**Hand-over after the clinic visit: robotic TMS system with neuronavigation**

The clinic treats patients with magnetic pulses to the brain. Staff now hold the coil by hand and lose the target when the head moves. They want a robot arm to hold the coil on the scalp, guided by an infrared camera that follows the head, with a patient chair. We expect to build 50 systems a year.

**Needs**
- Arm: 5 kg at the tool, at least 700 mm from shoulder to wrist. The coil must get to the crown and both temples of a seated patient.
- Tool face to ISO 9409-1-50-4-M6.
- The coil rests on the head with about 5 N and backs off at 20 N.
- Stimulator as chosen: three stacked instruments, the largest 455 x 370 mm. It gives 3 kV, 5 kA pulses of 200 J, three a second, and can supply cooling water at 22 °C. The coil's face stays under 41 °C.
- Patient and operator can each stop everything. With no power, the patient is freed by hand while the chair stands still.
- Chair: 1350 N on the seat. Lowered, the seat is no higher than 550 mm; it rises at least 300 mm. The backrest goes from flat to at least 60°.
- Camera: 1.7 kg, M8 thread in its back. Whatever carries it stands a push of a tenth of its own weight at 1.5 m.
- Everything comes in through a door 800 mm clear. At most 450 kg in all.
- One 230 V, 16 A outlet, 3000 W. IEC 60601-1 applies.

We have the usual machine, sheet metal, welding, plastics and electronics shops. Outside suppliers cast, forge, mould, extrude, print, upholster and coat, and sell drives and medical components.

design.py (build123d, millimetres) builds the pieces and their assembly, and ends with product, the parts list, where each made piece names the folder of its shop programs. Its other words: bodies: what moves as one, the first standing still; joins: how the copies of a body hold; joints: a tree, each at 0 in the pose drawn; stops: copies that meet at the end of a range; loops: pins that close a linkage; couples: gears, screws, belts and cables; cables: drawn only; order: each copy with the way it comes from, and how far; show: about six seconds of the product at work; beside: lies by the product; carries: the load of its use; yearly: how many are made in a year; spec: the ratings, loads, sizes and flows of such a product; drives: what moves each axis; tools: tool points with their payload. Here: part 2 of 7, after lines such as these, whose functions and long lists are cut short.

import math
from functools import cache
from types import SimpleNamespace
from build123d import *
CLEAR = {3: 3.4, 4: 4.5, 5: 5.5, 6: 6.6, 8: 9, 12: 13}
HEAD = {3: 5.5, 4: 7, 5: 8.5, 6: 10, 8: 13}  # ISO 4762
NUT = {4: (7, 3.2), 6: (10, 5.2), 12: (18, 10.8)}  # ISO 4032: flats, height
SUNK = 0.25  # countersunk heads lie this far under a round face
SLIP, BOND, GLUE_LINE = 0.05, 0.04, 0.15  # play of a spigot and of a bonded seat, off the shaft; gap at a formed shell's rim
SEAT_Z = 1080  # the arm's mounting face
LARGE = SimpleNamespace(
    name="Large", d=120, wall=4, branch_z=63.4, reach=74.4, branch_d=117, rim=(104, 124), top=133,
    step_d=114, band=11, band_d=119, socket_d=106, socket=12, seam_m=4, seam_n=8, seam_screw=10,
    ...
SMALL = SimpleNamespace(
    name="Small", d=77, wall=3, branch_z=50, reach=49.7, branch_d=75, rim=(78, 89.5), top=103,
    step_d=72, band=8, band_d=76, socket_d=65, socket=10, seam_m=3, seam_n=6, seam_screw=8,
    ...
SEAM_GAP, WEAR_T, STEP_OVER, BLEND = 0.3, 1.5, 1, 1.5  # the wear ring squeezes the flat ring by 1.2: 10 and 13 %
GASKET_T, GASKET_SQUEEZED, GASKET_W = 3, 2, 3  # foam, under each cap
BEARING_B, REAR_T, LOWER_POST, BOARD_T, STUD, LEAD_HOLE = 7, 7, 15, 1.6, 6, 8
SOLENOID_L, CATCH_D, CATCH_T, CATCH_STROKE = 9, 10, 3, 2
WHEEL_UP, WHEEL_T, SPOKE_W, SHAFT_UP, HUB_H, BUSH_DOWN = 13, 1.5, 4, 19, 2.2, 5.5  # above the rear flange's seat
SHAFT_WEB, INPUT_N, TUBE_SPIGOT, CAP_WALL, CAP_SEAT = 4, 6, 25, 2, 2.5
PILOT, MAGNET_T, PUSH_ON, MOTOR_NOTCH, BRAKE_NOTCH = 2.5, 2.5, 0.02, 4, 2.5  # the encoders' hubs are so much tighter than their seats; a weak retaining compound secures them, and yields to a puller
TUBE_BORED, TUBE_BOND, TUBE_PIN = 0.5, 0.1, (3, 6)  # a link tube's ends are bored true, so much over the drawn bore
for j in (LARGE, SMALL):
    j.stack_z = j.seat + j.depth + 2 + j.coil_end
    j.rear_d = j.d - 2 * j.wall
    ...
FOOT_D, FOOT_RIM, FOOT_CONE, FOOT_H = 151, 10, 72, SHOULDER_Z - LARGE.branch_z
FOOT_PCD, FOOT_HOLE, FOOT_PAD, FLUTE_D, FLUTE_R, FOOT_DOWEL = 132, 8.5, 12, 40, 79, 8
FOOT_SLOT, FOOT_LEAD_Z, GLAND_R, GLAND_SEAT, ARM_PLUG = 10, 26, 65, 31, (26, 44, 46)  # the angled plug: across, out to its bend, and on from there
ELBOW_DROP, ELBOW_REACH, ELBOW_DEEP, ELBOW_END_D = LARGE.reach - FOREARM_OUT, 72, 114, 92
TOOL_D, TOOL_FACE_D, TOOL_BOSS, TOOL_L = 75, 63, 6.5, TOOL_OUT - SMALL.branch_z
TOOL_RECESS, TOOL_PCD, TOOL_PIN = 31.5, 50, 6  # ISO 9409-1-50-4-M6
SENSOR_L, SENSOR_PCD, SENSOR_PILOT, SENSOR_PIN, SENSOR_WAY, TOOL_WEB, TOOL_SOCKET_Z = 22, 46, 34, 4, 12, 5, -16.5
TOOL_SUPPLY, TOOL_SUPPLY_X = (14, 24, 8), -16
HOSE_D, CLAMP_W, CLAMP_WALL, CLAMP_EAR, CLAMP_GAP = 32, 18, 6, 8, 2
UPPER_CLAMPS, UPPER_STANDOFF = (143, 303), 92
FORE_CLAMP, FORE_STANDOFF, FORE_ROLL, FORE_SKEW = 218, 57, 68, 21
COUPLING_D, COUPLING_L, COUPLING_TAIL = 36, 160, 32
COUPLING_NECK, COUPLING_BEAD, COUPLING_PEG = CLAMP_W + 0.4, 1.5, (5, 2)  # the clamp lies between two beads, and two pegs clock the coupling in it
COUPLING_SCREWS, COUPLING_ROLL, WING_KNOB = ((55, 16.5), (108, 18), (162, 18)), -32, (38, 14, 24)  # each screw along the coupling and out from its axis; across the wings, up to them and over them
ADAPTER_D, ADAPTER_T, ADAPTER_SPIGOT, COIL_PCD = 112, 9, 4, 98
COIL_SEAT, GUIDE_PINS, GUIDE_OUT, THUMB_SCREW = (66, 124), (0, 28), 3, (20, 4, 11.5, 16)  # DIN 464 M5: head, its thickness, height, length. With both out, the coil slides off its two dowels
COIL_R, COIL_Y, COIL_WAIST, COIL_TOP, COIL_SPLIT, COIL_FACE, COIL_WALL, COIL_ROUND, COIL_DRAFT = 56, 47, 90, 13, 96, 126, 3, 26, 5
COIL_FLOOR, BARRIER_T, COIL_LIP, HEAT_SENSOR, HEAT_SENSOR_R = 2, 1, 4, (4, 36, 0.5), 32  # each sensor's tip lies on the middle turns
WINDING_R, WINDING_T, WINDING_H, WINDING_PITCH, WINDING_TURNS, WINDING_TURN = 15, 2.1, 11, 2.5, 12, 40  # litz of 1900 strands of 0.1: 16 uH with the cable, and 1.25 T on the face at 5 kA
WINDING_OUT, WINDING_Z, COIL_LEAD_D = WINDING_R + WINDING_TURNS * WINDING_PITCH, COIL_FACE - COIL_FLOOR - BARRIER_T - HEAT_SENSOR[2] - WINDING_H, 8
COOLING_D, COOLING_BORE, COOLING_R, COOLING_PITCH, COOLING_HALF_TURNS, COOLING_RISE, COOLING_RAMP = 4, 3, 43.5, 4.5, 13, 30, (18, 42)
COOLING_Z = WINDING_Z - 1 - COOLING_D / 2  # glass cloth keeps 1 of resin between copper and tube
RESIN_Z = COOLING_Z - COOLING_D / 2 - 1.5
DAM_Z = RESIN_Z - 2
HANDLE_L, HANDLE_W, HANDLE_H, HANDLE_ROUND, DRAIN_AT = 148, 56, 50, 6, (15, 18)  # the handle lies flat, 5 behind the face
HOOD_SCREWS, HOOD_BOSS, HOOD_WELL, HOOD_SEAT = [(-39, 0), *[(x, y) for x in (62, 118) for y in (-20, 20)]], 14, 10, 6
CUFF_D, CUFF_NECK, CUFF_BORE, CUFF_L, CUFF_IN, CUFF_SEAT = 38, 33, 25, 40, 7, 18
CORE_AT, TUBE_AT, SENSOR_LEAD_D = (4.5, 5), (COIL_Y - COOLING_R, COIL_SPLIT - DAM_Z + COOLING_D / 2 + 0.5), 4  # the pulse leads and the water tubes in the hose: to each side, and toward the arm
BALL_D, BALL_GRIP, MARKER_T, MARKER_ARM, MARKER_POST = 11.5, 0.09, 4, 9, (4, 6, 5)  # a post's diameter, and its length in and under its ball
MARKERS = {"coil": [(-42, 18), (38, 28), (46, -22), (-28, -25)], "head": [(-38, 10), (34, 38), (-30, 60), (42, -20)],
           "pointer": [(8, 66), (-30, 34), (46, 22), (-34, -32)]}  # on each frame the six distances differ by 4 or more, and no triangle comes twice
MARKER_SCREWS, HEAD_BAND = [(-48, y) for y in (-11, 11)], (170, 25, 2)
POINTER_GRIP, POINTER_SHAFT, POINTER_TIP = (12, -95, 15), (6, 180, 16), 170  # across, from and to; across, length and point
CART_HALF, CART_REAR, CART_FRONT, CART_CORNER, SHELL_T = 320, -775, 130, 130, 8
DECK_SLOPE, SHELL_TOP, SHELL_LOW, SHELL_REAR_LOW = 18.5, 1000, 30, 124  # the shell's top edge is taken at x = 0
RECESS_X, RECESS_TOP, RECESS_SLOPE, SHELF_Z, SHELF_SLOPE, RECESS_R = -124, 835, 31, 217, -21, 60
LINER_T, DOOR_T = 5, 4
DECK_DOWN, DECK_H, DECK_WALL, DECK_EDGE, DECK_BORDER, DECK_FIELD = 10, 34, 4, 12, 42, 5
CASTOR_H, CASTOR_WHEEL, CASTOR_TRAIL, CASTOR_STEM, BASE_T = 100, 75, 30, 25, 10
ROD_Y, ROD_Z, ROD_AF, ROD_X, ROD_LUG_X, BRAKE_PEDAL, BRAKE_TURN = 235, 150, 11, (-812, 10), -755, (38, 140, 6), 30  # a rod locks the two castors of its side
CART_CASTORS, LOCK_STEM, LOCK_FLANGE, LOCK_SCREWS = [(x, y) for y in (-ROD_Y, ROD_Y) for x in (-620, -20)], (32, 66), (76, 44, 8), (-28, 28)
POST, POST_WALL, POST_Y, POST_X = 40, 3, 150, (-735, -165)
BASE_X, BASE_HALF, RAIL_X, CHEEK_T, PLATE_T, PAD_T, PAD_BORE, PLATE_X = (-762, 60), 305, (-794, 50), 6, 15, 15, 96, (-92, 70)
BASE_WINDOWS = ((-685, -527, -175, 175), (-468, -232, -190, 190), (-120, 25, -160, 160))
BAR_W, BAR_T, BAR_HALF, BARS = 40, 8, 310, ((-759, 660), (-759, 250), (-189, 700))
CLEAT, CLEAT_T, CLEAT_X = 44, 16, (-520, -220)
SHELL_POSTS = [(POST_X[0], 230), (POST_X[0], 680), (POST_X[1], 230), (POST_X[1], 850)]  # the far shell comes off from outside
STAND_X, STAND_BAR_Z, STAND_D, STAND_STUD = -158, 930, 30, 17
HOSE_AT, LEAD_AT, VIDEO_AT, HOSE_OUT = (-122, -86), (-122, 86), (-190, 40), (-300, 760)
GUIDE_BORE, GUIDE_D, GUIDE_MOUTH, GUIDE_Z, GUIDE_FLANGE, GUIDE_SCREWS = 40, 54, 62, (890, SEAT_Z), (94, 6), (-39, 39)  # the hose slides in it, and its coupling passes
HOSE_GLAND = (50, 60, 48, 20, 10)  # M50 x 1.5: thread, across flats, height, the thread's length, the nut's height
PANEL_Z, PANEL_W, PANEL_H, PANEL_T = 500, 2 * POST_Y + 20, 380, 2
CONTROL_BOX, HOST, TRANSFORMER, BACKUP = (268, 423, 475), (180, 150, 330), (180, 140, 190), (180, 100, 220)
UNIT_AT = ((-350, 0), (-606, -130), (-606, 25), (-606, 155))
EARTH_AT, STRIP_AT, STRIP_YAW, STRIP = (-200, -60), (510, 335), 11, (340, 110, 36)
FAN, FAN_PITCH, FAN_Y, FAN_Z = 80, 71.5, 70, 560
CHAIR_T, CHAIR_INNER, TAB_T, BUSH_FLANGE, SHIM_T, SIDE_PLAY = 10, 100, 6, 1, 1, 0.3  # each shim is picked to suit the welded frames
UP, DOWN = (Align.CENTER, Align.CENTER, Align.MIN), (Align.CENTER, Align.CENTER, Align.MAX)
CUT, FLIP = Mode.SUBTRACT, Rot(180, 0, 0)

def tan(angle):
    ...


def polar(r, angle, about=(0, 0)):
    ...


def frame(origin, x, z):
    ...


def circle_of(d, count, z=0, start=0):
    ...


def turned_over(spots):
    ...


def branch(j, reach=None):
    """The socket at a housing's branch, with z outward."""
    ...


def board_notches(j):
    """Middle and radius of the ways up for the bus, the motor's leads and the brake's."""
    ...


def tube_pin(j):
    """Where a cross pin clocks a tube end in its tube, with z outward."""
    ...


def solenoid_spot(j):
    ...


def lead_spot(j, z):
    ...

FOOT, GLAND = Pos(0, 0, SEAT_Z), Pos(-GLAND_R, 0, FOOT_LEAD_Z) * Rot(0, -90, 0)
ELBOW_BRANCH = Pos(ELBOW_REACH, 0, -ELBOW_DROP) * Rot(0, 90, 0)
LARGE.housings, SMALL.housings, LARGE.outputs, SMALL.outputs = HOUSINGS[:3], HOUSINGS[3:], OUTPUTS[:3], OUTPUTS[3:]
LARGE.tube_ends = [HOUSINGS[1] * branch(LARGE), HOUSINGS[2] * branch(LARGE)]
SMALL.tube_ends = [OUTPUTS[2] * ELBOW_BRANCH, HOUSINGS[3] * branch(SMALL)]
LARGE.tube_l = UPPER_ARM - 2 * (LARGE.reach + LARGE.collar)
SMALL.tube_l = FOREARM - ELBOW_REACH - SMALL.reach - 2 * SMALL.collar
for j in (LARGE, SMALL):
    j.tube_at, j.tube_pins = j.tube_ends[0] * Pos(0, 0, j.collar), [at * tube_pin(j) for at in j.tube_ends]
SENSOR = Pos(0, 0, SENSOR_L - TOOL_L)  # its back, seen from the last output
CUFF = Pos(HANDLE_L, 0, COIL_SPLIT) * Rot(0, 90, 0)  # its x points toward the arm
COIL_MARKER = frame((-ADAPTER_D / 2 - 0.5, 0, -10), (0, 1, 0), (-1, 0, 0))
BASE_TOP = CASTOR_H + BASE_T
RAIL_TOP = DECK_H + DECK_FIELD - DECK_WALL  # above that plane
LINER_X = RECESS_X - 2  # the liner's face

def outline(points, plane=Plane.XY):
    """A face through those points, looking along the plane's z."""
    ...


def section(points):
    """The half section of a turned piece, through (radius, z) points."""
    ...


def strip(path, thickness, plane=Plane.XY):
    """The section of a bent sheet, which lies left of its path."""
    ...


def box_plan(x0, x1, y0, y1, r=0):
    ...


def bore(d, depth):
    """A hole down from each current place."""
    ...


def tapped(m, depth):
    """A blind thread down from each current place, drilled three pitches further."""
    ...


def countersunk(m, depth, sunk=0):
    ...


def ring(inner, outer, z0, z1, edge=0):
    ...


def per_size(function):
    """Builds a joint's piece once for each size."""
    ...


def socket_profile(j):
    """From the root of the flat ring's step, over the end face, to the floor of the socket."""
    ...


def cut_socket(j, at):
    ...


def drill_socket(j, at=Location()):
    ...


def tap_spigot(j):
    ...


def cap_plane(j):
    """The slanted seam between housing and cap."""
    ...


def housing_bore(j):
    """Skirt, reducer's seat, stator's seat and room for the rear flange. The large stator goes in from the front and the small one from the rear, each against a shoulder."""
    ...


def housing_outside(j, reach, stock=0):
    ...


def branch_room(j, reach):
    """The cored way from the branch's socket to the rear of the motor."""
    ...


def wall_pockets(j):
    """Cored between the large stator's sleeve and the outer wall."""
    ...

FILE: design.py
@per_size
def make_housing(j, reach):
    with BuildPart() as housing:
        add(housing_outside(j, reach))
        revolve(section([(0, 0), *housing_bore(j), (0, j.top)]), Axis.Z, mode=CUT)
        add(branch_room(j, reach), mode=CUT)
        if j is LARGE:
            add(wall_pockets(j), mode=CUT)
        cut_socket(j, branch(j, reach))
        drill_socket(j, branch(j, reach))
        with Locations(*turned_over(circle_of(j.flange_pcd, j.flange_n, j.seat))):
            tapped(j.m, j.flange_screw - j.flange_t + 1.5)
        with Locations(*circle_of(j.rear_pcd, 3, j.rear, j.rear_start)):
            tapped(j.rear_m, j.rear_screw - REAR_T + 1.5)
    return housing.part


def output_flange_profile(j):
    r, tube, dish, recess = (j.socket_d - SLIP) / 2, (j.tube[0] + BOND) / 2, j.input_d / 2 + 1, j.socket_d / 2 - j.seam_screw - 1.5
    return [(j.tube[1] / 2, -j.output_web, -0.4), (recess, -j.output_web), (recess, -j.socket, -0.4), (r, -j.socket, -0.6), (r, 0.7, -0.3),
            (j.output_d / 2 + SLIP / 2, 0.7), (j.output_d / 2 + SLIP / 2, 0), (dish, 0), (dish, -1.6), (tube, -1.6, -0.3), (tube, -j.tube_seat), (j.tube[1] / 2, -j.tube_seat)]


@per_size
def make_output_flange(j):
    with BuildPart() as flange:
        revolve(section(output_flange_profile(j)), Axis.Z)
        with Locations(*circle_of(j.output_pcd, j.output_n)):
            bore(CLEAR[j.m], j.output_web)
        tap_spigot(j)
    return flange.part


def cable_tube_profile(j):
    """It turns with the output, and takes that angle back to the board."""
    r, seat, shoulder = j.tube[0] / 2, (j.magnet_bore + PUSH_ON) / 2, j.shaft_end - 1
    return [(j.tube[1] / 2, -j.tube_seat), (r, -j.tube_seat, -0.3), (r, shoulder), (seat, shoulder), (seat, shoulder + MAGNET_T, -0.3), (j.tube[1] / 2, shoulder + MAGNET_T)]


@per_size
def make_cable_tube(j):
    with BuildPart() as tube:
        revolve(section(cable_tube_profile(j)), Axis.Z)
    return tube.part


def rotor_shaft_profile(j):
    start, seat, journal = j.input_z - 3.5, (j.rotor_bore - BOND) / 2, (j.bearing[0] - BOND) / 2
    groove, thickness, wide = j.circlip[:3]
    wall, hollow, bush = j.rear + WHEEL_UP + WHEEL_T + thickness, j.shaft_bore / 2, j.shaft_end - BUSH_DOWN
    return [(j.input_end / 2 + 0.01, start, -0.3), (seat + 2, start, -0.3), (seat + 2, j.stack_z - 2), (seat, j.stack_z - 2), (seat, j.rear), (journal, j.rear),
            (journal, wall - wide), (groove / 2, wall - wide), (groove / 2, wall), (journal, wall), (journal, j.shaft_end, -0.3), (hollow, j.shaft_end, -0.3), (hollow, bush), (hollow - 0.4, bush),
            (hollow - 0.4, j.input_z + SHAFT_WEB), (j.hollow / 2, j.input_z + SHAFT_WEB), (j.hollow / 2, j.input_z), (j.input_end / 2 + 0.01, j.input_z)]


@per_size
def make_rotor_shaft(j):
    with BuildPart() as shaft:
        revolve(section(rotor_shaft_profile(j)), Axis.Z)
        with Locations(*circle_of(j.input_pcd, INPUT_N, j.input_z + SHAFT_WEB)):
            bore(CLEAR[3], SHAFT_WEB)
    return shaft.part


def rear_flange_profile(j):
    """Its pilot centres it in the housing, in line with stator and reducer."""
    r, seat, top, low = j.rear_d / 2 - 0.25, (j.bearing[1] + BOND) / 2, j.rear + REAR_T, j.rear - PILOT
    outside, inside = j.pilot_r, j.pilot_r - 2.5 if j is LARGE else j.neck + 0.3
    return [(seat, j.rear, -0.4), (inside, j.rear), (inside, low), (outside, low, -0.3), (outside, j.rear), (r, j.rear, -0.5), (r, top, -0.3), (seat, top, -0.4)]


@per_size
def make_rear_flange(j):
    top, through = j.rear + REAR_T, REAR_T + PILOT
    with BuildPart() as flange:
        revolve(section(rear_flange_profile(j)), Axis.Z)
        with Locations(*circle_of(j.post_pcd, j.post_n, j.rear, j.post_start)):
            bore(LEAD_HOLE, PILOT)  # where a tap comes near the pilot, that is cut away
        with Locations(*circle_of(j.rear_pcd, 3, top, j.rear_start)):
            bore(CLEAR[j.rear_m], REAR_T)
        with Locations(*circle_of(j.post_pcd, j.post_n, top, j.post_start)):
            bore(3, REAR_T)  # M3, for the standoffs
        with Locations(solenoid_spot(j) * Pos(0, 0, REAR_T)):
            bore(j.solenoid_d + 0.1, through)
        with Locations(lead_spot(j, top)):
            bore(LEAD_HOLE, through)  # the motor's leads
        with Locations((j.rear_d / 2, 0, top)):
            bore(2 * j.notch, through)  # the leads to the next joint
    return flange.part


def spring_seat_profile(j):
    """It bears on the inner ring alone. The large springs are centred by the shaft, the small one by a collar."""
    r, low, (inner, outer, *_) = j.bearing[0] / 2 + 0.05, j.rear + BEARING_B, j.spring
    collar = [(inner / 2 - 0.2, j.spring_z), (inner / 2 - 0.2, j.spring_z + 1.2), (r, j.spring_z + 1.2, -0.3)] if j is SMALL else [(r, j.spring_z)]
    return [(r, low), (r + 2.4, low), (r + 2.4, low + 0.6), (outer / 2 + 0.2, low + 0.6), (outer / 2 + 0.2, j.spring_z), *collar]


@per_size
def make_spring_seat(j):
    with BuildPart() as seat:
        revolve(section(spring_seat_profile(j)), Axis.Z)
    return seat.part


@cache
def make_catch_head():
    with BuildPart() as head:
        with BuildSketch():
            Circle(CATCH_D / 2)
            Circle(1.5, mode=CUT)  # M3
        extrude(amount=CATCH_T)
    return head.part


@per_size
def make_star_wheel(j):
    with BuildPart() as wheel:
        with BuildSketch():
            Circle(j.hub_d / 2)
            with PolarLocations(j.wheel_d / 2 - 5, j.spokes):
                RectangleRounded(10, SPOKE_W, 1)
            Circle(j.bearing[0] / 2 + 0.15, mode=CUT)
        extrude(amount=WHEEL_T)
    return wheel.part


def tube_bush_profile(j):
    return box_plan(j.tube[0] / 2 + 0.125, j.shaft_bore / 2 + 0.045, j.shaft_end - BUSH_DOWN, j.shaft_end - 1.5, -0.2)


@per_size
def make_tube_bush(j):
    with BuildPart() as bush:
        revolve(section(tube_bush_profile(j)), Axis.Z)
    return bush.part


@per_size
def make_drive_board(j):
    with BuildPart() as board:
        with BuildSketch():
            Circle(j.board_d / 2)
            Circle(j.tube[1] / 2, mode=CUT)
            for spot, r in board_notches(j):
                with Locations(spot):
                    Circle(r, mode=CUT)
            with PolarLocations(j.post_pcd / 2, j.post_n, j.post_start):
                Circle(1.6, mode=CUT)
        extrude(amount=BOARD_T)
    return board.part


@per_size
def make_cap(j):
    r, (drop, lean) = j.d / 2, j.cap_taper
    skin = [(r, j.rim[0] - 5), (r, j.top - drop, 12), (r - lean, j.top, j.cap_edge), (0, j.top)]
    with BuildPart() as cap:
        revolve(strip(skin, CAP_WALL, Plane.XZ), Axis.Z)
        with Locations(*circle_of(j.post_pcd, j.post_n, j.post_top, j.post_start)):
            Cylinder(4.2, j.top - j.post_top - CAP_WALL / 2, align=UP)
        split(bisect_by=cap_plane(j).offset(GASKET_SQUEEZED), keep=Keep.TOP)
        with Locations(*circle_of(j.post_pcd, j.post_n, j.top, j.post_start)):
            bore(CLEAR[3], j.top - j.post_top)
            bore(6.2, j.top - j.post_top - CAP_SEAT)
    return cap.part


def make_cap_gasket(j):
    return ring(j.d - 2 * GASKET_W, j.d, 0, GASKET_T)


def make_flat_ring(j):
    return ring(round(0.98 * j.step_d, 1), j.band_d, 0, j.ring_l)  # it is stretched over the seam


def wear_ring_profile(j):
    return box_plan(j.step_d / 2 + 0.1, j.band_d / 2 + 0.3, 0, WEAR_T)


@per_size
def make_wear_ring(j):
    with BuildPart() as washer:
        revolve(section(wear_ring_profile(j)), Axis.Z)
    return washer.part


# ---------------------------------------------------------------- links
def tube_end_profile(j):
    spigot, inside, end = (j.socket_d - SLIP) / 2, (j.tube_bore - TUBE_BOND) / 2, j.collar + TUBE_SPIGOT
    flare = [(j.step_d / 2, 0), (j.step_d / 2, 4), (j.tube_d / 2, j.flare - 4, 16)] if j.flare else [(j.tube_d / 2, 0)]
    way = [(inside - 2.5, end, -0.5), (inside - 2.5, j.flare or j.collar), (spigot - j.seam_screw - 1.5, 8 if j.flare else 2), (spigot - j.seam_screw - 1.5, 0.3 - j.socket, -0.5)]
    return [(spigot, 0.3 - j.socket, -0.6), (spigot, 0), *flare, (j.tube_d / 2, j.collar), (inside, j.collar), (inside, end, -0.8), *way]


@per_size
def make_tube_end(j):
    with BuildPart() as end:
        revolve(section(tube_end_profile(j)), Axis.Z)
        tap_spigot(j)
        with Locations(tube_pin(j)):
            bore(TUBE_PIN[0], TUBE_PIN[1] + 1)
    return end.part


def link_tube_profile(j):
    half = [(j.tube_d / 2, 0, -0.3), (j.tube_bore / 2, 0, -0.3), (j.tube_bore / 2, TUBE_SPIGOT + 1), (j.tube_d / 2 - j.tube_wall, TUBE_SPIGOT + 1)]
    return [*half[::-1], *[(r, j.tube_l - z, *edge) for r, z, *edge in half]]


def link_tube_holes(j):
    """They lie in one line, so the link's two axes are parallel."""
    return [j.tube_at.inverse() * at for at in j.tube_pins]


@per_size
def make_link_tube(j):
    with BuildPart() as tube:
        revolve(section(link_tube_profile(j)), Axis.Z)
        with Locations(*link_tube_holes(j)):
            bore(TUBE_PIN[0], j.tube_wall + 1)
    return tube.part


def foot_profile():
    r = LARGE.branch_d / 2
    socket = [(p[0], FOOT_H + p[1], *p[2:]) for p in socket_profile(LARGE)]
    return [(FOOT_D / 2, 0, -0.5), (FOOT_D / 2, FOOT_RIM), (r, FOOT_CONE, 60), (r, socket[0][1]), *socket, (r - 9, FOOT_H - LARGE.socket), (r - 9, FOOT_CONE + 10), (r - 4, FOOT_CONE + 3), (r - 4, 0, -0.5)]


@cache
def make_foot():
    with BuildPart() as foot:
        revolve(section(foot_profile()), Axis.Z)
        with Locations(*circle_of(2 * FLUTE_R, 4, FOOT_H, 45)):
            bore(FLUTE_D, FOOT_H - FOOT_PAD)
        with Locations(*circle_of(FOOT_PCD, 4, FOOT_PAD, 45)):
            bore(FOOT_HOLE, FOOT_PAD)
        with BuildSketch():  # a hole and a slot for the dowels
            with Locations((0, -FOOT_PCD / 2)):
                Circle(FOOT_DOWEL / 2)
            with Locations((0, FOOT_PCD / 2)):
                SlotOverall(FOOT_SLOT, FOOT_DOWEL + 0.02, rotation=90)
        extrude(amount=10, mode=CUT)
        with Locations(GLAND):
            Cylinder(GLAND_SEAT / 2, 12, align=UP, mode=CUT)
            bore(20, 20)  # M20 x 1.5, for the arm's socket
        drill_socket(LARGE, Pos(0, 0, FOOT_H))
    return foot.part


@cache
def elbow_outside(stock=0):
    with BuildPart() as body:
        revolve(section([(0, stock), (LARGE.branch_d / 2, stock), (LARGE.branch_d / 2, -24, 60), (ELBOW_END_D / 2, -ELBOW_DEEP, 14), (0, -ELBOW_DEEP)]), Axis.Z)
        with Locations(ELBOW_BRANCH * Pos(0, 0, stock)):
            Cylinder(SMALL.branch_d / 2, ELBOW_REACH, align=DOWN)
        fillet(body.edges().filter_by(GeomType.BSPLINE), 2 * BLEND)
    return body.part


@cache
def elbow_rooms():
    """The two cored ways, along the elbow's axis and along the forearm."""
    wall = LARGE.wall
    with BuildPart() as main:
        revolve(section([(0, 0), (LARGE.socket_d / 2 - 3, 0), (LARGE.socket_d / 2 - 3, -50), (ELBOW_END_D / 2 - wall, wall - ELBOW_DEEP, 10), (0, wall - ELBOW_DEEP)]), Axis.Z)
    with BuildPart() as arm:
        with Locations(ELBOW_BRANCH):
            Cylinder(SMALL.socket_d / 2 - 3, ELBOW_REACH - 20, align=DOWN)
    return main.part, arm.part


@cache
def make_elbow_adapter():
    with BuildPart() as adapter:
        add(elbow_outside())
        for room in elbow_rooms():
            add(room, mode=CUT)
        for j, at in ((LARGE, Location()), (SMALL, ELBOW_BRANCH)):
            cut_socket(j, at)
            drill_socket(j, at)
    return adapter.part


def tool_flange_profile():
    socket, r, end = socket_profile(SMALL), TOOL_D / 2, SENSOR.position.Z
    return [(r, socket[0][1]), *socket, (r - 8, -SMALL.socket), (r - 8, end + TOOL_WEB), (SENSOR_WAY / 2, end + TOOL_WEB, -0.5), (SENSOR_WAY / 2, end - 2, -0.5),
            ((SENSOR_PILOT - SLIP) / 2, end - 2, -0.3), ((SENSOR_PILOT - SLIP) / 2, end), (r, end, -0.5)]


TOOL_SOCKET = Pos(TOOL_D / 2, 0, TOOL_SOCKET_Z) * Rot(0, 90, 0)
SENSOR_SCREWS, SENSOR_DOWEL = circle_of(SENSOR_PCD, 4, 0, 45), Pos(0, SENSOR_PCD / 2, 0)


@cache
def make_tool_flange():
    with BuildPart() as flange:
        revolve(section(tool_flange_profile()), Axis.Z)
        with Locations(*[SENSOR * at * FLIP for at in SENSOR_SCREWS]):
            bore(CLEAR[4], TOOL_WEB)
        with Locations(SENSOR * SENSOR_DOWEL * FLIP):
            bore(SENSOR_PIN - 0.02, TOOL_WEB)
        with Locations(TOOL_SOCKET):
            bore(8, 9)  # M8, for the tool socket
        drill_socket(SMALL)
    return flange.part


@cache
def make_force_sensor():
    """Its back lies on z = 0; its face is to ISO 9409-1-50-4-M6."""
    r, step = TOOL_D / 2, TOOL_BOSS - SENSOR_L
    with BuildPart() as sensor:
        revolve(section([(0, -2.5), (SENSOR_PILOT / 2, -2.5), (SENSOR_PILOT / 2, 0, -0.3), (r, 0, -0.5), (r, step, -1.5), (TOOL_FACE_D / 2, step), (TOOL_FACE_D / 2, -SENSOR_L, -0.5),
                         (TOOL_RECESS / 2, -SENSOR_L, -0.5), (TOOL_RECESS / 2, step), (0, step)]), Axis.Z)
        with Locations(*SENSOR_SCREWS):
            bore(4, 8)
        with Locations(SENSOR_DOWEL):
            bore(SENSOR_PIN + 0.02, 6)
        with Locations(*turned_over(circle_of(TOOL_PCD, 4, -SENSOR_L, 45))):
            bore(6, 8.5)
        with Locations(Pos(TOOL_PCD / 2, 0, -SENSOR_L) * FLIP):
            bore(TOOL_PIN + 0.02, 7)
    return sensor.part


@cache
def make_tool_supply():
    with BuildPart() as module:
        Box(*TOOL_SUPPLY, align=UP)
    return module.part


@cache
def make_tool_socket():
    with BuildPart() as socket:
        revolve(section([(0, -7), (4, -7), (4, 0), (5.5, 0), (5.5, 3), (4.5, 3), (4.5, 9, -0.5), (3, 9), (3, 4), (0, 4)]), Axis.Z)
    return socket.part


# ---------------------------------------------------------------- hose clamps and coil
def hose_eye(j):
    return Pos(UPPER_STANDOFF, 0, 0) if j is LARGE else Pos(FORE_STANDOFF, 0, 0) * Rot(-FORE_SKEW, 0, 0)


def clamp_screws(j):
    """Where the heads of a hose clamp's screws bear: the last draws it round the hose, the others round the link."""
    reach = hose_eye(j).position.X
    between = [(j.tube_d / 2 + reach - HOSE_D / 2) / 2] if j is LARGE else []
    return [Pos(x, -CLAMP_EAR, 0) * Rot(90, 0, 0) for x in (-j.tube_d / 2 - CLAMP_WALL, *between, reach + HOSE_D / 2 + CLAMP_WALL + 2)]


@per_size
def make_hose_clamp(j):
    """One of its two like halves. They stand apart, so that the screws draw them tight on link and hose."""
    r, reach, (*link, hose) = j.tube_d / 2, hose_eye(j).position.X, clamp_screws(j)
    with BuildPart() as clamp:
        Cylinder(r + CLAMP_WALL, CLAMP_W)
        extrude(outline(box_plan(-r - CLAMP_WALL - 6, hose.position.X + 6, -CLAMP_EAR, CLAMP_EAR, 2)), CLAMP_W / 2 - 2, both=True)
        with Locations(hose_eye(j)):
            Cylinder(HOSE_D / 2 + CLAMP_WALL - 1.5, CLAMP_W)
            Cylinder(HOSE_D / 2, 3 * CLAMP_W, mode=CUT)
            Box(HOSE_D, HOSE_D, 3 * CLAMP_W, align=(Align.CENTER, Align.MIN, Align.CENTER), mode=CUT)
            with Locations((0, 0, -CLAMP_W), (0, 0, CLAMP_W)):
                Cylinder(HOSE_D / 2 + COUPLING_BEAD + 0.3, CLAMP_W, mode=CUT)  # room for the coupling's beads
            if j is SMALL:
                Cylinder(COUPLING_PEG[0] / 2 + 0.1, HOSE_D + 2 * COUPLING_PEG[1] + 0.6, rotation=(90, 0, 0), mode=CUT)
        Cylinder(r, 2 * CLAMP_W, mode=CUT)
        split(bisect_by=Plane.XZ.offset(CLAMP_GAP / 2), keep=Keep.TOP)
        with Locations(*link, hose):
            bore(CLEAR[4], CLAMP_EAR)
        with Locations(hose * Pos(0, 0, 16)):
            bore(8.6, 16)  # seat of a head or a nut
        for at in link:
            extrude(outline([polar((NUT[4][0] + 0.4) / math.sqrt(3), 60 * k + 30) for k in range(6)], Plane(at)), 20, mode=CUT)  # takes a head, or holds a nut
    return clamp.part


@cache
def make_coupling():
    """Two shells, screwed together round the contacts."""
    with BuildPart() as sleeve:
        revolve(section([(0, COUPLING_TAIL), (HOSE_D / 2, COUPLING_TAIL), (COUPLING_D / 2 + 1, COUPLING_TAIL + 0.7 * COUPLING_L, 200), (HOSE_D / 2 + 1, COUPLING_TAIL + COUPLING_L, 2),
                         (0, COUPLING_TAIL + COUPLING_L)]), Axis.Z)
        with Locations(*[Rot(0, 0, COUPLING_ROLL + way * 90) * Pos(HOSE_D / 2 - 1, 0, COUPLING_TAIL) for way in (-1, 1)]):
            Box(5, 0.6, COUPLING_L, align=(Align.MIN, Align.CENTER, Align.MIN), mode=CUT)  # seam
        with Locations(*[Rot(0, 0, COUPLING_ROLL) * Pos(r + 1, 0, z) * Rot(0, 90, 0) for z, r in COUPLING_SCREWS]):
            bore(7, 4)
            with Locations((0, 0, -4)):
                Cylinder(HEAD[3] / 2, 2, align=UP)  # screw heads
    return sleeve.part


def make_coupling_tail():
    with BuildPart() as tail:
        with Locations((0, 0, COUPLING_TAIL)):
            Cylinder(HOSE_D / 2, COUPLING_TAIL + CLAMP_W, align=DOWN)
        for z in (-COUPLING_NECK / 2 - COUPLING_BEAD, COUPLING_NECK / 2):
            add(ring(HOSE_D - 6, HOSE_D + 2 * COUPLING_BEAD, z, z + COUPLING_BEAD))
        Cylinder(COUPLING_PEG[0] / 2, HOSE_D + 2 * COUPLING_PEG[1], rotation=(90, 0, 0))
    return tail.part


COIL_EYES = [(0, -COIL_Y), (0, COIL_Y)]


def coil_plan(inset=0, z=0):
    with BuildSketch(Plane.XY.offset(z)) as eight:
        with Locations(*COIL_EYES):
            Circle(COIL_R - inset)
        fillet([v for v in eight.vertices() if abs(v.Y) < 1], COIL_WAIST + inset)
    return eight.sketch


def coil_adapter_profile():
    """It takes the face of ISO 9409-1-50-4-M6 on to the coil, whose screws then lie outside the arm."""
    spigot, floor = (TOOL_RECESS - SLIP) / 2, ADAPTER_T - ADAPTER_SPIGOT - 0.5
    return [(0, -ADAPTER_SPIGOT), (spigot, -ADAPTER_SPIGOT, -0.5), (spigot, 0), (ADAPTER_D / 2, 0, -0.5), (ADAPTER_D / 2, ADAPTER_T, -0.5), (TOOL_RECESS / 2, ADAPTER_T, -0.5), (TOOL_RECESS / 2, floor), (0, floor)]


COIL_SCREWS, GUIDE_DOWELS = circle_of(COIL_PCD, 2, ADAPTER_T, 90), [Pos(TOOL_PCD / 2, y, ADAPTER_T) for y in GUIDE_PINS]
WINDINGS = [Pos(x, y, WINDING_Z) * Rot(0, 0, -math.copysign(WINDING_TURN, y)) for x, y in COIL_EYES]
HEAT_SENSORS = [Pos(x, y, WINDING_Z + WINDING_H) * Rot(0, 0, 180 * (y > 0)) * Pos(0, HEAT_SENSOR_R - HEAT_SENSOR[1] + 2, 0) for x, y in COIL_EYES]  # where the lead leaves; y runs to the tip
TERMINALS = (WINDING_R - (WINDING_T + COIL_LEAD_D) / 2, WINDING_OUT + (WINDING_T + COIL_LEAD_D) / 2)  # the leads are soldered on the sides of the first and the last turn, and potted with them
HOOD_SEATS, CUFF_WAY = [Pos(x, y, COIL_SPLIT - HOOD_SEAT) * FLIP for x, y in HOOD_SCREWS], Pos(CUFF_D / 2, 0, CUFF_SEAT - 4) * Rot(0, 30, 0)


@cache
def make_coil_adapter():
    with BuildPart() as adapter:
        revolve(section(coil_adapter_profile()), Axis.Z)
        with Locations(*circle_of(TOOL_PCD, 4, ADAPTER_T, 45)):
            countersunk(6, ADAPTER_T, SUNK)
        with Locations(*GUIDE_DOWELS):
            bore(TOOL_PIN - 0.02, ADAPTER_T)
        with Locations(*COIL_SCREWS):
            bore(CLEAR[5], ADAPTER_T)
        with Locations(*[(x, y, ADAPTER_T) for x, y in MARKER_SCREWS]):
            bore(4, ADAPTER_T)  # M4
    return adapter.part


@cache
def coil_dome(wall=0):
    """The hood's outside; less a wall, its room."""
    with BuildPart() as dome:
        extrude(coil_plan(wall, COIL_SPLIT), COIL_TOP + wall - COIL_SPLIT)
        draft([face for face in dome.faces() if abs(face.normal_at().Z) < 0.5], Plane.XY.offset(COIL_SPLIT), -COIL_DRAFT)
        fillet(dome.edges().group_by(Axis.Z)[0], COIL_ROUND - wall)
    return dome.part


@cache
def coil_handle(wall=0):
    """Hood and case each have one half of it."""
    with BuildPart() as handle:
        with Locations((0, 0, COIL_SPLIT)):
            Box(HANDLE_L - wall, HANDLE_W - 2 * wall, HANDLE_H - 2 * wall, align=(Align.MIN, Align.CENTER, Align.CENTER))
        fillet([edge for edge in handle.edges() if edge.center().X > 1], HANDLE_ROUND - wall)
    return handle.part


@cache
def make_coil_hood():
    """It is screwed on last, and comes off again: every lead and the tube then lie open in the case."""
    with BuildPart() as hood:
        add(coil_dome())
        add(coil_handle())
        split(bisect_by=Plane.XY.offset(COIL_SPLIT), keep=Keep.BOTTOM)
        with BuildSketch(Plane.XY.offset(ADAPTER_T)):
            SlotOverall(*COIL_SEAT[::-1], rotation=90)
        extrude(amount=COIL_ROUND / 2)  # seat
        with BuildPart(mode=CUT):
            add(coil_dome(COIL_WALL))
            split(bisect_by=Plane.XY.offset(COIL_SPLIT - COIL_LIP), keep=Keep.BOTTOM)
            extrude(coil_plan(COIL_WALL + 2, COIL_SPLIT - COIL_LIP), COIL_LIP)
            add(coil_handle(COIL_WALL))
            with Locations(*[(x, y, COIL_SPLIT) for x, y in HOOD_SCREWS]):
                bore(HOOD_BOSS, COIL_SPLIT)
            with Locations(*turned_over(COIL_SCREWS)):
                bore(12, 15)
        with BuildSketch(Plane.XY.offset(COIL_SPLIT)):  # a lip that locates it in the case
            add(coil_plan(COIL_WALL + 0.25))
            add(coil_plan(COIL_WALL + 2), mode=CUT)
            Rectangle(2 * HANDLE_L, HANDLE_W, mode=CUT)
        extrude(amount=COIL_LIP)
        with BuildSketch(Plane.XY.offset(ADAPTER_T)):  # groove for the dowels: its end stops the coil under its screws
            SlotCenterPoint((TOOL_PCD / 2, -COIL_Y), (TOOL_PCD / 2, GUIDE_PINS[1]), TOOL_PIN + 0.2)
        extrude(amount=GUIDE_OUT + 0.5, mode=CUT)
        with Locations(*turned_over(COIL_SCREWS)):
            bore(6, 12)  # for heat-set inserts
        with Locations(*HOOD_SEATS):
            bore(CLEAR[5], HOOD_SEAT)
            Cylinder(HOOD_WELL / 2, COIL_SPLIT, align=UP, mode=CUT)
        with Locations(CUFF):
            bore(CUFF_NECK, COIL_WALL)
            with Locations(DRAIN_AT):
                bore(3, COIL_WALL)  # drain
    return hood.part


@cache
def make_coil_case():
    """A cup without any opening toward the patient, and the handle's trough. Between them the cup's wall stays as a dam for the resin."""
    floor = COIL_FACE - COIL_FLOOR
    with BuildPart() as case:
        extrude(coil_plan(0, COIL_SPLIT), COIL_FACE - COIL_SPLIT)
        fillet(case.edges().group_by(Axis.Z)[-1], 4)
        add(coil_handle())
        split(bisect_by=Plane.XY.offset(COIL_SPLIT), keep=Keep.TOP)
        with BuildPart(mode=CUT):
            add(coil_handle(COIL_WALL))
            extrude(coil_plan(0, DAM_Z), floor - DAM_Z, mode=CUT)
            extrude(coil_plan(COIL_WALL, COIL_SPLIT), floor - COIL_SPLIT)
            with Locations(*[(x, y, floor) for x, y in HOOD_SCREWS]):
                bore(HOOD_BOSS, floor)
        with Locations(*[Pos(x, y, COIL_SPLIT) * FLIP for x, y in HOOD_SCREWS]):
            bore(6, 12)  # for heat-set inserts
        with Locations(CUFF):
            bore(CUFF_NECK, COIL_WALL)
    return case.part


@cache
def make_coil_barrier():
    """One unbroken sheet between the copper and the face: it alone bears 20 kV."""
    with BuildPart() as sheet:
        with BuildSketch() as plan:
            add(coil_plan(COIL_WALL + 0.3))
            with Locations(HOOD_SCREWS[0]):
                Circle(HOOD_BOSS / 2 + 0.3, mode=CUT)
            fillet([v for v in plan.vertices() if math.dist((v.X, v.Y), HOOD_SCREWS[0]) < HOOD_BOSS], 2)
        extrude(amount=BARRIER_T)
    return sheet.part

@cache
def cooling_path():
    """From the cuff over the dam, inward on one winding's back, across, outward on the other's and back to the cuff."""
    y, z, (start, end) = TUBE_AT[0], COIL_SPLIT - TUBE_AT[1], COOLING_RAMP
    half = [(HANDLE_L + CUFF_SEAT, y, z), (end, y, z), ((start + end) / 2, y, (z + COOLING_Z) / 2), (start, y, COOLING_Z), (0, y, COOLING_Z)]
    for k in range(COOLING_HALF_TURNS):
        r = COOLING_R - k * COOLING_PITCH / 2
        y += 2 * r * (-1) ** k
        half.append((0, y, COOLING_Z))
    half.append((r, *polar(r, 180 + COOLING_RISE, (y, COOLING_Z))))
    spots, edges, heading = [Vector(p) for p in half + [(x, -y, z) for x, y, z in half[::-1]]], [], Vector(-1, 0, 0)
    for a, b in zip(spots, spots[1:]):
        edges.append(Edge.make_line(a, b) if heading.get_angle(b - a) < 0.1 else Edge.make_tangent_arc(a, heading, b))
        heading = edges[-1] % 1
    return Wire(edges)


@cache
def cooling_run(hollow):
    path = cooling_path()
    with BuildPart() as run:
        with BuildSketch(Plane(path @ 0, z_dir=path % 0)):
            Circle(COOLING_D / 2)
            if hollow:
                Circle(COOLING_BORE / 2, mode=CUT)
        sweep(path=path)
    return run.part


def make_cooling_tube():
    """One seamless length, which runs on through the hose: the water has no joint in the coil. Its wall alone bears 10 kV."""
    return cooling_run(True)


@cache
def make_coil_resin():
    """Cast under vacuum round windings, joints, sensors and tube."""
    deep = COIL_FACE - COIL_FLOOR - BARRIER_T - RESIN_Z
    with BuildPart() as resin:
        extrude(coil_plan(COIL_WALL, RESIN_Z), deep)
        with Locations((*HOOD_SCREWS[0], RESIN_Z + deep)):
            bore(HOOD_BOSS, deep)
        for at in WINDINGS:
            add(at * ring(2 * WINDING_R - WINDING_T - 0.4, 2 * WINDING_OUT + WINDING_T + 0.4, 0, WINDING_H), mode=CUT)
        with Locations(*[at * Pos(r, 0, WINDING_H) for at in WINDINGS for r in TERMINALS]):
            bore(COIL_LEAD_D + 0.4, deep)
        with Locations(*HEAT_SENSORS):
            add(make_heat_sensor(), mode=CUT)
            bore(2, deep)
        add(cooling_run(False), mode=CUT)
    return resin.part


def winding_radii():
    return [WINDING_R + k * WINDING_PITCH / 2 for k in range(2 * WINDING_TURNS)]


@cache
def make_winding():
    """Litz wire, rolled flat and served with polyimide."""
    with BuildPart() as winding:
        for k, r in enumerate(winding_radii()):
            x, way = k % 2 * WINDING_PITCH / 2, -1 if k % 2 else 1
            revolve(section(box_plan(x + way * (r - WINDING_T / 2), x + way * (r + WINDING_T / 2), 0, WINDING_H)), Axis((x, 0, 0), (0, 0, 1)), 180)
    return winding.part


@cache
def make_hose_cuff():
    """It is moulded on the hose's end. Its neck lies between hood and case; leads and tubes run straight through it."""
    r, neck, way = CUFF_D / 2, CUFF_NECK / 2, CUFF_BORE / 2
    with BuildPart() as cuff:
        revolve(section([(way, -CUFF_IN, -1), (r, -CUFF_IN, -1), (r, -COIL_WALL), (neck, -COIL_WALL), (neck, 0), (r, 0), (r, CUFF_SEAT), (HOSE_D / 2 + 1.5, CUFF_L, 1),
                         (HOSE_D / 2, CUFF_L), (HOSE_D / 2, CUFF_SEAT), (way, CUFF_SEAT)]), Axis.Z)
        with Locations(CUFF_WAY):
            Cylinder(SENSOR_LEAD_D / 2, 2 * CUFF_SEAT, mode=CUT)
    return cuff.part


@cache
def make_heat_sensor():
    """A film that lies on the copper, on the side of the face."""
    with BuildPart() as sensor:
        with Locations((0, -2, 0)):
            Box(*HEAT_SENSOR, align=(Align.CENTER, Align.MIN, Align.MIN))
    return sensor.part


@cache
def make_hose_tie():
    with BuildPart() as tie:
        add(ring(HOSE_D, HOSE_D + 3, -3.8, 3.8))
        with Locations((HOSE_D / 2 + 1, 0, 0)):
            Box(6, 8, 10, align=(Align.MIN, Align.CENTER, Align.CENTER))
    return tie.part


# ---------------------------------------------------------------- markers for the camera
def marker_balls(kind):
    return [Pos(x, y, MARKER_T + MARKER_POST[2]) for x, y in MARKERS[kind]]


@cache
def make_marker_ball():
    """It stands on its flat."""
    with BuildPart() as ball:
        with Locations((0, 0, BALL_D / 2 - 1)):
            Sphere(BALL_D / 2)
        split(bisect_by=Plane.XY, keep=Keep.TOP)
        Cylinder((MARKER_POST[0] - BALL_GRIP) / 2, MARKER_POST[1] + 0.5, align=UP, mode=CUT)
    return ball.part


@cache
def marker_frame(kind):
    """An arm and a post for each ball."""
    with BuildPart() as star:
        with BuildSketch():
            Circle(15)
            for x, y in MARKERS[kind]:
                SlotCenterPoint((x / 2, y / 2), (x, y), MARKER_ARM)
        extrude(amount=MARKER_T)
        with Locations(*marker_balls(kind)):
            Cylinder(MARKER_ARM / 2 - 1, MARKER_POST[2], align=DOWN)
            Cylinder(MARKER_POST[0] / 2, MARKER_POST[1], align=UP)
    return star.part


@cache
def make_coil_marker():
    with BuildPart() as marker:
        add(COIL_MARKER * marker_frame("coil"))
        extrude(outline(box_plan(COIL_MARKER.position.X - MARKER_T, -TOOL_D / 2 - 2, -18, 18, 2)), -MARKER_T)  # foot
        with Locations(*MARKER_SCREWS):
            bore(CLEAR[4], MARKER_T)
    return marker.part


HEAD_MARKER = frame((0, -HEAD_BAND[0] / 2 - 6, HEAD_BAND[1] + 12), (1, 0, 0), (0, -1, 0))


@cache
def make_head_marker():
    with BuildPart() as marker:
        add(marker_frame("head"))
        extrude(outline(box_plan(-12, 12, 2 - HEAD_MARKER.position.Z, 0, 3)), MARKER_T)  # tongue, glued on the band's plate
    return marker.part


@cache
def make_head_band():
    d, h, t = HEAD_BAND
    with BuildPart() as band:
        add(ring(d - 2 * t, d, 0, h))
        extrude(outline(box_plan(-18, 18, HEAD_MARKER.position.Y, t - d / 2 + 1.5)), h)
    return band.part


POINTER_END = Pos(0, -POINTER_TIP, POINTER_GRIP[0] / 2) * Rot(-90, 0, 0)  # z runs from the tip up the shaft


@cache
def make_pointer():
    """The frame and its grip. The shaft is bonded in from end to end, against a shoulder."""
    (across, start, end), (d, length, _) = POINTER_GRIP, POINTER_SHAFT
    with BuildPart() as pointer:
        extrude(outline(box_plan(-across / 2, across / 2, start, end, 2)), across)
        fillet(pointer.edges().group_by(Axis.Z)[-1], 1.5)
        add(marker_frame("pointer"))
        with Locations(POINTER_END * Pos(0, 0, length)):
            bore(d + 0.2, length)
            Cylinder(d / 4, end, align=UP, mode=CUT)  # lets out the powder and the air
    return pointer.part


def pointer_shaft_profile():
    d, length, point = POINTER_SHAFT
    return [(0, 0), (1, 0, -0.4), (d / 2, point), (d / 2, length, -0.5), (0, length)]


@cache
def make_pointer_shaft():
    """Its tip is laid on the nose and the ears, to match the head with its scan. It bends 0.1 for each newton across it."""
    with BuildPart() as shaft:
        revolve(section(pointer_shaft_profile()), Axis.Z)
    return shaft.part


# ---------------------------------------------------------------- cart: frame, all
def shell_top(x):
    return SHELL_TOP + x * tan(DECK_SLOPE)


def recess_top(x):
    return RECESS_TOP + x * tan(RECESS_SLOPE)


def shelf(x):
    return SHELF_Z + x * tan(SHELF_SLOPE)


def over_deck(x, above):
    """The height, at x, of a plane that lies so far above the deck's rim."""
    return shell_top(x) + (above - DECK_DOWN) / math.cos(math.radians(DECK_SLOPE))


def unit_screws(size):
    return [(0, y * (size[1] / 2 + 9)) for y in (-1, 1)] if size == CONTROL_BOX else [(x * (size[0] / 2 + 9), 0) for x in (-1, 1)]


UNITS = (CONTROL_BOX, HOST, TRANSFORMER, BACKUP)
UNIT_SCREWS = [(x + dx, y + dy) for size, (x, y) in zip(UNITS, UNIT_AT) for dx, dy in unit_screws(size)]
CLEAT_Y = CART_HALF - SHELL_T - CLEAT / 2
LOW_CLEATS = [(x, -CLEAT_Y) for x in CLEAT_X]
SHELL_POST_L, PANEL_POST_L = CART_HALF - SHELL_T - POST_Y - POST / 2, LINER_X - LINER_T - POST_X[1] - POST / 2
CHEEK_IN, PLATE_Z, DOOR_SCREW = POST_Y - POST / 2 - CHEEK_T, SEAT_Z - PAD_T - PLATE_T, 215
BAR_HOLES = (-CLEAT_Y, -DOOR_SCREW, DOOR_SCREW)


@cache
def make_cart_base():
    with BuildPart() as plate:
        extrude(outline([(BASE_X[0], -BASE_HALF, 20), (BASE_X[1], -BASE_HALF, 90), (BASE_X[1], BASE_HALF, 90), (BASE_X[0], BASE_HALF, 20)]), BASE_T)
        for window in BASE_WINDOWS:
            extrude(outline(box_plan(*window, 30)), BASE_T, mode=CUT)
        with Locations(*[(x, y, BASE_T) for x, y in CART_CASTORS]):
            bore(LOCK_STEM[0] + 0.5, BASE_T)
            with Locations(*[(x, 0) for x in LOCK_SCREWS]):
                bore(CLEAR[6], BASE_T)
        with Locations(*[(x, y, BASE_T) for x, y in [*UNIT_SCREWS, *LOW_CLEATS, EARTH_AT]]):
            bore(6, BASE_T)
    return plate.part


def hexagon(flats, x):
    """Across a brake rod, with a flat on top."""
    return outline([polar(flats / math.sqrt(3), 60 * k) for k in range(6)], Plane.YZ.offset(x))


ROD_PINS = [Pos(x, 0, ROD_AF / 2) for x in (ROD_LUG_X - 2, ROD_LUG_X + TAB_T + 2)]


@cache
def make_brake_rod():
    with BuildPart() as rod:
        extrude(hexagon(ROD_AF, ROD_X[0]), ROD_X[1] - ROD_X[0])
        with Locations(*ROD_PINS):
            bore(2.98, ROD_AF)  # a cross pin on each side of the lug
    return rod.part


@cache
def make_brake_lug():
    return plate([(-20, BASE_TOP - ROD_Z), (20, BASE_TOP - ROD_Z), (20, 16, 14), (-20, 16, 14)], TAB_T, [((0, 0), 13)])


@cache
def make_brake_pedal():
    """A rocker: level, the castors are locked."""
    length, width, thickness = BRAKE_PEDAL
    return plate(box_plan(0, length, -width / 2, width / 2, 12), thickness)


def post_length(k):
    return over_deck(POST_X[k], RAIL_TOP - POST) - BASE_TOP


@cache
def square_tube(size, wall, length, mitre=0):
    with BuildPart() as tube:
        with BuildSketch():
            RectangleRounded(size, size, wall + 1)
            RectangleRounded(size - 2 * wall, size - 2 * wall, 1, mode=CUT)
        extrude(amount=length + size * bool(mitre))
        if mitre:
            split(bisect_by=Plane((0, 0, length), z_dir=(-tan(mitre), 0, 1)), keep=Keep.BOTTOM)
    return tube.part


def make_rear_post():
    return square_tube(POST, POST_WALL, post_length(0), DECK_SLOPE)


def make_front_post():
    return square_tube(POST, POST_WALL, post_length(1), DECK_SLOPE)


def make_top_rail():
    return square_tube(POST, POST_WALL, RAIL_X[1] - RAIL_X[0])


@cache
def make_cross_bar():
    with BuildPart() as bar:
        Box(2 * BAR_HALF, BAR_W, BAR_T)
        with Locations(*[(x, 0, BAR_T / 2) for x in BAR_HOLES]):
            bore(6, BAR_T)
    return bar.part


@cache
def make_cheek():
    rear = POST_X[1] - POST / 2 + 6
    with BuildPart() as cheek:
        extrude(outline([(rear, 810, 6), (rear + 34, 810, 6), (PLATE_X[1] - 8, 940, 20), (PLATE_X[1] - 8, PLATE_Z), (PLATE_X[0] + 8, PLATE_Z), (rear, STAND_BAR_Z + 14, 10)]), CHEEK_T)
    return cheek.part


@cache
def make_arm_plate():
    with BuildPart() as plate:
        extrude(outline(box_plan(*PLATE_X, -POST_Y, POST_Y, 12)), PLATE_T)
        Cylinder(PAD_BORE / 2 - 4, PLATE_T, align=UP, mode=CUT)
    return plate.part


def arm_pad_profile():
    return box_plan(PAD_BORE / 2, FOOT_D / 2, 0, PAD_T, -0.5)


@cache
def make_arm_pad():
    with BuildPart() as pad:
        revolve(section(arm_pad_profile()), Axis.Z)
        with Locations(*circle_of(FOOT_PCD, 4, PAD_T, 45)):
            bore(8, PAD_T)  # M8
        with Locations(*circle_of(FOOT_PCD, 2, PAD_T, 90)):
            bore(FOOT_DOWEL - 0.02, 8)
    return pad.part


GUIDE_ON_BAR = (HOSE_AT[0] - STAND_X, HOSE_AT[1])


@cache
def make_stand_bar():
    """It carries the monitor's arm, and in its wide end the hose's guide."""
    (x, y), half = GUIDE_ON_BAR, GUIDE_FLANGE[0] / 2 + 2
    with BuildPart() as bar:
        extrude(outline([(-18, -CHEEK_IN), (x + half, -CHEEK_IN), (x + half, y + 12, 12), (18 + 30, y + 44, 10), (18, y + 44, 10), (18, CHEEK_IN), (-18, CHEEK_IN)]), -BASE_T)
        bore(12, BASE_T)
        with Locations(GUIDE_ON_BAR):
            bore(GUIDE_D + 0.6, BASE_T)
            with Locations(*[(dx, 0) for dx in GUIDE_SCREWS]):
                bore(5, BASE_T)  # M5
    return bar.part


GUIDE_SEAT = STAND_BAR_Z - BASE_T


@cache
def make_hose_guide():
    """A sleeve from under the stand bar to over the deck, with a bell at each end: the hose meets no edge."""
    (low, high), (across, thick), bore_r, r, mouth = GUIDE_Z, GUIDE_FLANGE, GUIDE_BORE / 2, GUIDE_D / 2, GUIDE_MOUTH / 2
    with BuildPart() as guide:
        revolve(section([(mouth, low, 1.2), (mouth, low + 4, 3), (r - 3, low + 18), (r - 3, GUIDE_SEAT), (r, GUIDE_SEAT), (r, STAND_BAR_Z, -0.5), (r - 3, STAND_BAR_Z + 5), (r - 3, high - 70), (r, high - 60),
                         (r, high, 1.2), (r - 2.5, high, 1.2), (bore_r, high - 22, 90), (bore_r, low + 18, 40), (mouth - 3, low, 1.2)]), Axis.Z)
        with BuildSketch(Plane.XY.offset(GUIDE_SEAT)):
            RectangleRounded(across, GUIDE_MOUTH, 20)
            Circle(bore_r + 2, mode=CUT)
            with Locations(*[(x, 0) for x in GUIDE_SCREWS]):
                Circle(CLEAR[5] / 2, mode=CUT)
        extrude(amount=-thick)
    return guide.part


@cache
def make_cleat():
    with BuildPart() as cleat:
        Box(CLEAT, CLEAT, CLEAT_T, align=UP)
        with Locations((0, 0, CLEAT_T)):
            bore(CLEAR[6], CLEAT_T)
    return cleat.part


# ---------------------------------------------------------------- cart: covers
CORNER_X, CORNER_Y = CART_FRONT - CART_CORNER, CART_HALF - CART_CORNER
HOSE_PORT = Pos(HOSE_OUT[0], CART_HALF, HOSE_OUT[1]) * Rot(-90, 0, 0)


def shell_path():
    """The near shell's outer face, seen from above."""
    return [(CART_REAR, -CART_HALF), (CART_FRONT, -CART_HALF, CART_CORNER), (CART_FRONT, -0.5)]


@cache
def make_near_shell():
    side_view = [(CORNER_X, shell_top(CORNER_X)), (CART_REAR, shell_top(CART_REAR), 30), (CART_REAR, SHELL_REAR_LOW, 100), (-60, SHELL_LOW, 400), (CORNER_X, SHELL_LOW),
                 (CORNER_X, shelf(CORNER_X)), (RECESS_X, shelf(RECESS_X), RECESS_R), (RECESS_X, recess_top(RECESS_X), RECESS_R), (CORNER_X, recess_top(CORNER_X))]

    def across(angle, low, high):
        x = CORNER_X + (CART_CORNER - SHELL_T / 2) * math.sin(math.radians(angle))
        return Pos(CORNER_X, -CORNER_Y, 0) * Rot(0, 0, angle - 90) * section(box_plan(CART_CORNER - SHELL_T, CART_CORNER, low(x), high(x)))

    with BuildPart() as shell:
        extrude(outline(side_view, Plane.XZ.offset(CART_HALF - SHELL_T)), SHELL_T)
        for edges in ((lambda x: SHELL_LOW, shelf), (recess_top, shell_top)):  # the two bands that run round the front
            loft([across(angle, *edges) for angle in range(0, 91, 9)])
            extrude(across(90, *edges), CORNER_Y - 0.5, dir=(0, 1, 0))
    return shell.part


@cache
def make_far_shell():
    with BuildPart() as shell:
        add(make_near_shell())
        mirror(about=Plane.XZ, mode=Mode.REPLACE)
        with Locations(HOSE_PORT):
            bore(HOSE_GLAND[0] + 0.5, SHELL_T)
        with Locations(*[Pos(x, CART_HALF, z) * Rot(-90, 0, 0) for x, z in SHELL_POSTS]):
            bore(CLEAR[5] + 1, SHELL_T)
    return shell.part


def liner_path():
    front = CART_FRONT - SHELL_T - 1
    return [(front - 2, shelf(front) - 4), (LINER_X, shelf(LINER_X) - 5, RECESS_R), (LINER_X, recess_top(LINER_X) + 5, RECESS_R), (front - 2, recess_top(front - 2) + 5)]


PANEL_SCREWS = [(x * (PANEL_W / 2 - 10), y * (PANEL_H / 2 - 10)) for x in (-1, 1) for y in (-1, 1)]
INLET_AT, PANEL_EARTH, PORTS = (-60, -125), (-120, -140), [(x, -135) for x in (90, 55, 20)]
PORT_CODES, PORT_DEEP, PORT_PLUG = {"Camera": "X, 8 pins, for a network lead", "Stimulator": "A, 8 pins", "Chair": "B, 5 pins"}, 15, 50  # no plug fits another's socket


def round_ends(sheet, path, thickness, r):
    """Rounds the four corners of a bent strip."""
    ends = [Vector(*p[:2]) for p in (path[0], path[-1])]
    fillet([e for e in sheet.edges() if abs(e.length - thickness) < 0.01 and any((Vector(e.center().X, e.center().Y) - p).length < thickness for p in ends)], r)


@cache
def make_liner():
    with BuildPart() as liner:
        extrude(strip(liner_path(), LINER_T), CART_HALF - SHELL_T, both=True)
        round_ends(liner, liner_path(), LINER_T, CART_CORNER + 12)
        wall = Plane((LINER_X, PANEL_Z, 0), x_dir=(0, 0, 1), z_dir=(1, 0, 0))
        extrude(outline(box_plan(20 - PANEL_W / 2, PANEL_W / 2 - 20, 20 - PANEL_H / 2, PANEL_H / 2 - 20, 12), wall), -LINER_T, mode=CUT)
        with Locations(*[wall.location * Pos(spot) for spot in PANEL_SCREWS]):
            bore(CLEAR[6], LINER_T)
    return liner.part


@cache
def make_connector_panel():
    with BuildPart() as panel:
        with BuildSketch():
            RectangleRounded(PANEL_W, PANEL_H, 12)
            with Locations(*PANEL_SCREWS):
                Circle(CLEAR[5] / 2, mode=CUT)
            with Locations(INLET_AT):
                RectangleRounded(27.5, 47.5, 1, mode=CUT)  # for an IEC 60320 C14 inlet
            with Locations(*PORTS):
                Circle(8.1, mode=CUT)  # for M12 sockets to IEC 61076-2
            with Locations(PANEL_EARTH):
                Circle(CLEAR[6] / 2, mode=CUT)
            with Locations((0, 60)), GridLocations(90, 16, 3, 10):
                SlotOverall(78, 5, mode=CUT)  # air inlet
        extrude(amount=PANEL_T)
    return panel.part


DOOR_SCREWS = [(x, z) for x in (-DOOR_SCREW, DOOR_SCREW) for _, z in BARS[:2]]
FAN_SCREWS = [(y + a * FAN_PITCH / 2, FAN_Z + b * FAN_PITCH / 2) for y in (-FAN_Y, FAN_Y) for a in (-1, 1) for b in (-1, 1)]


@cache
def make_door():
    half = CART_HALF - SHELL_T - 1
    with BuildPart() as door:
        with BuildSketch():
            add(outline(box_plan(-half, half, 200, shell_top(CART_REAR) - 12, 6)))
            with Locations(*DOOR_SCREWS):
                Circle(CLEAR[6] / 2, mode=CUT)
            with Locations(*FAN_SCREWS):
                Circle(CLEAR[4] / 2, mode=CUT)
            with Locations((-FAN_Y, FAN_Z), (FAN_Y, FAN_Z)), GridLocations(0, 11, 1, 6):
                SlotOverall(56, 6, mode=CUT)
        extrude(amount=DOOR_T)
    return door.part
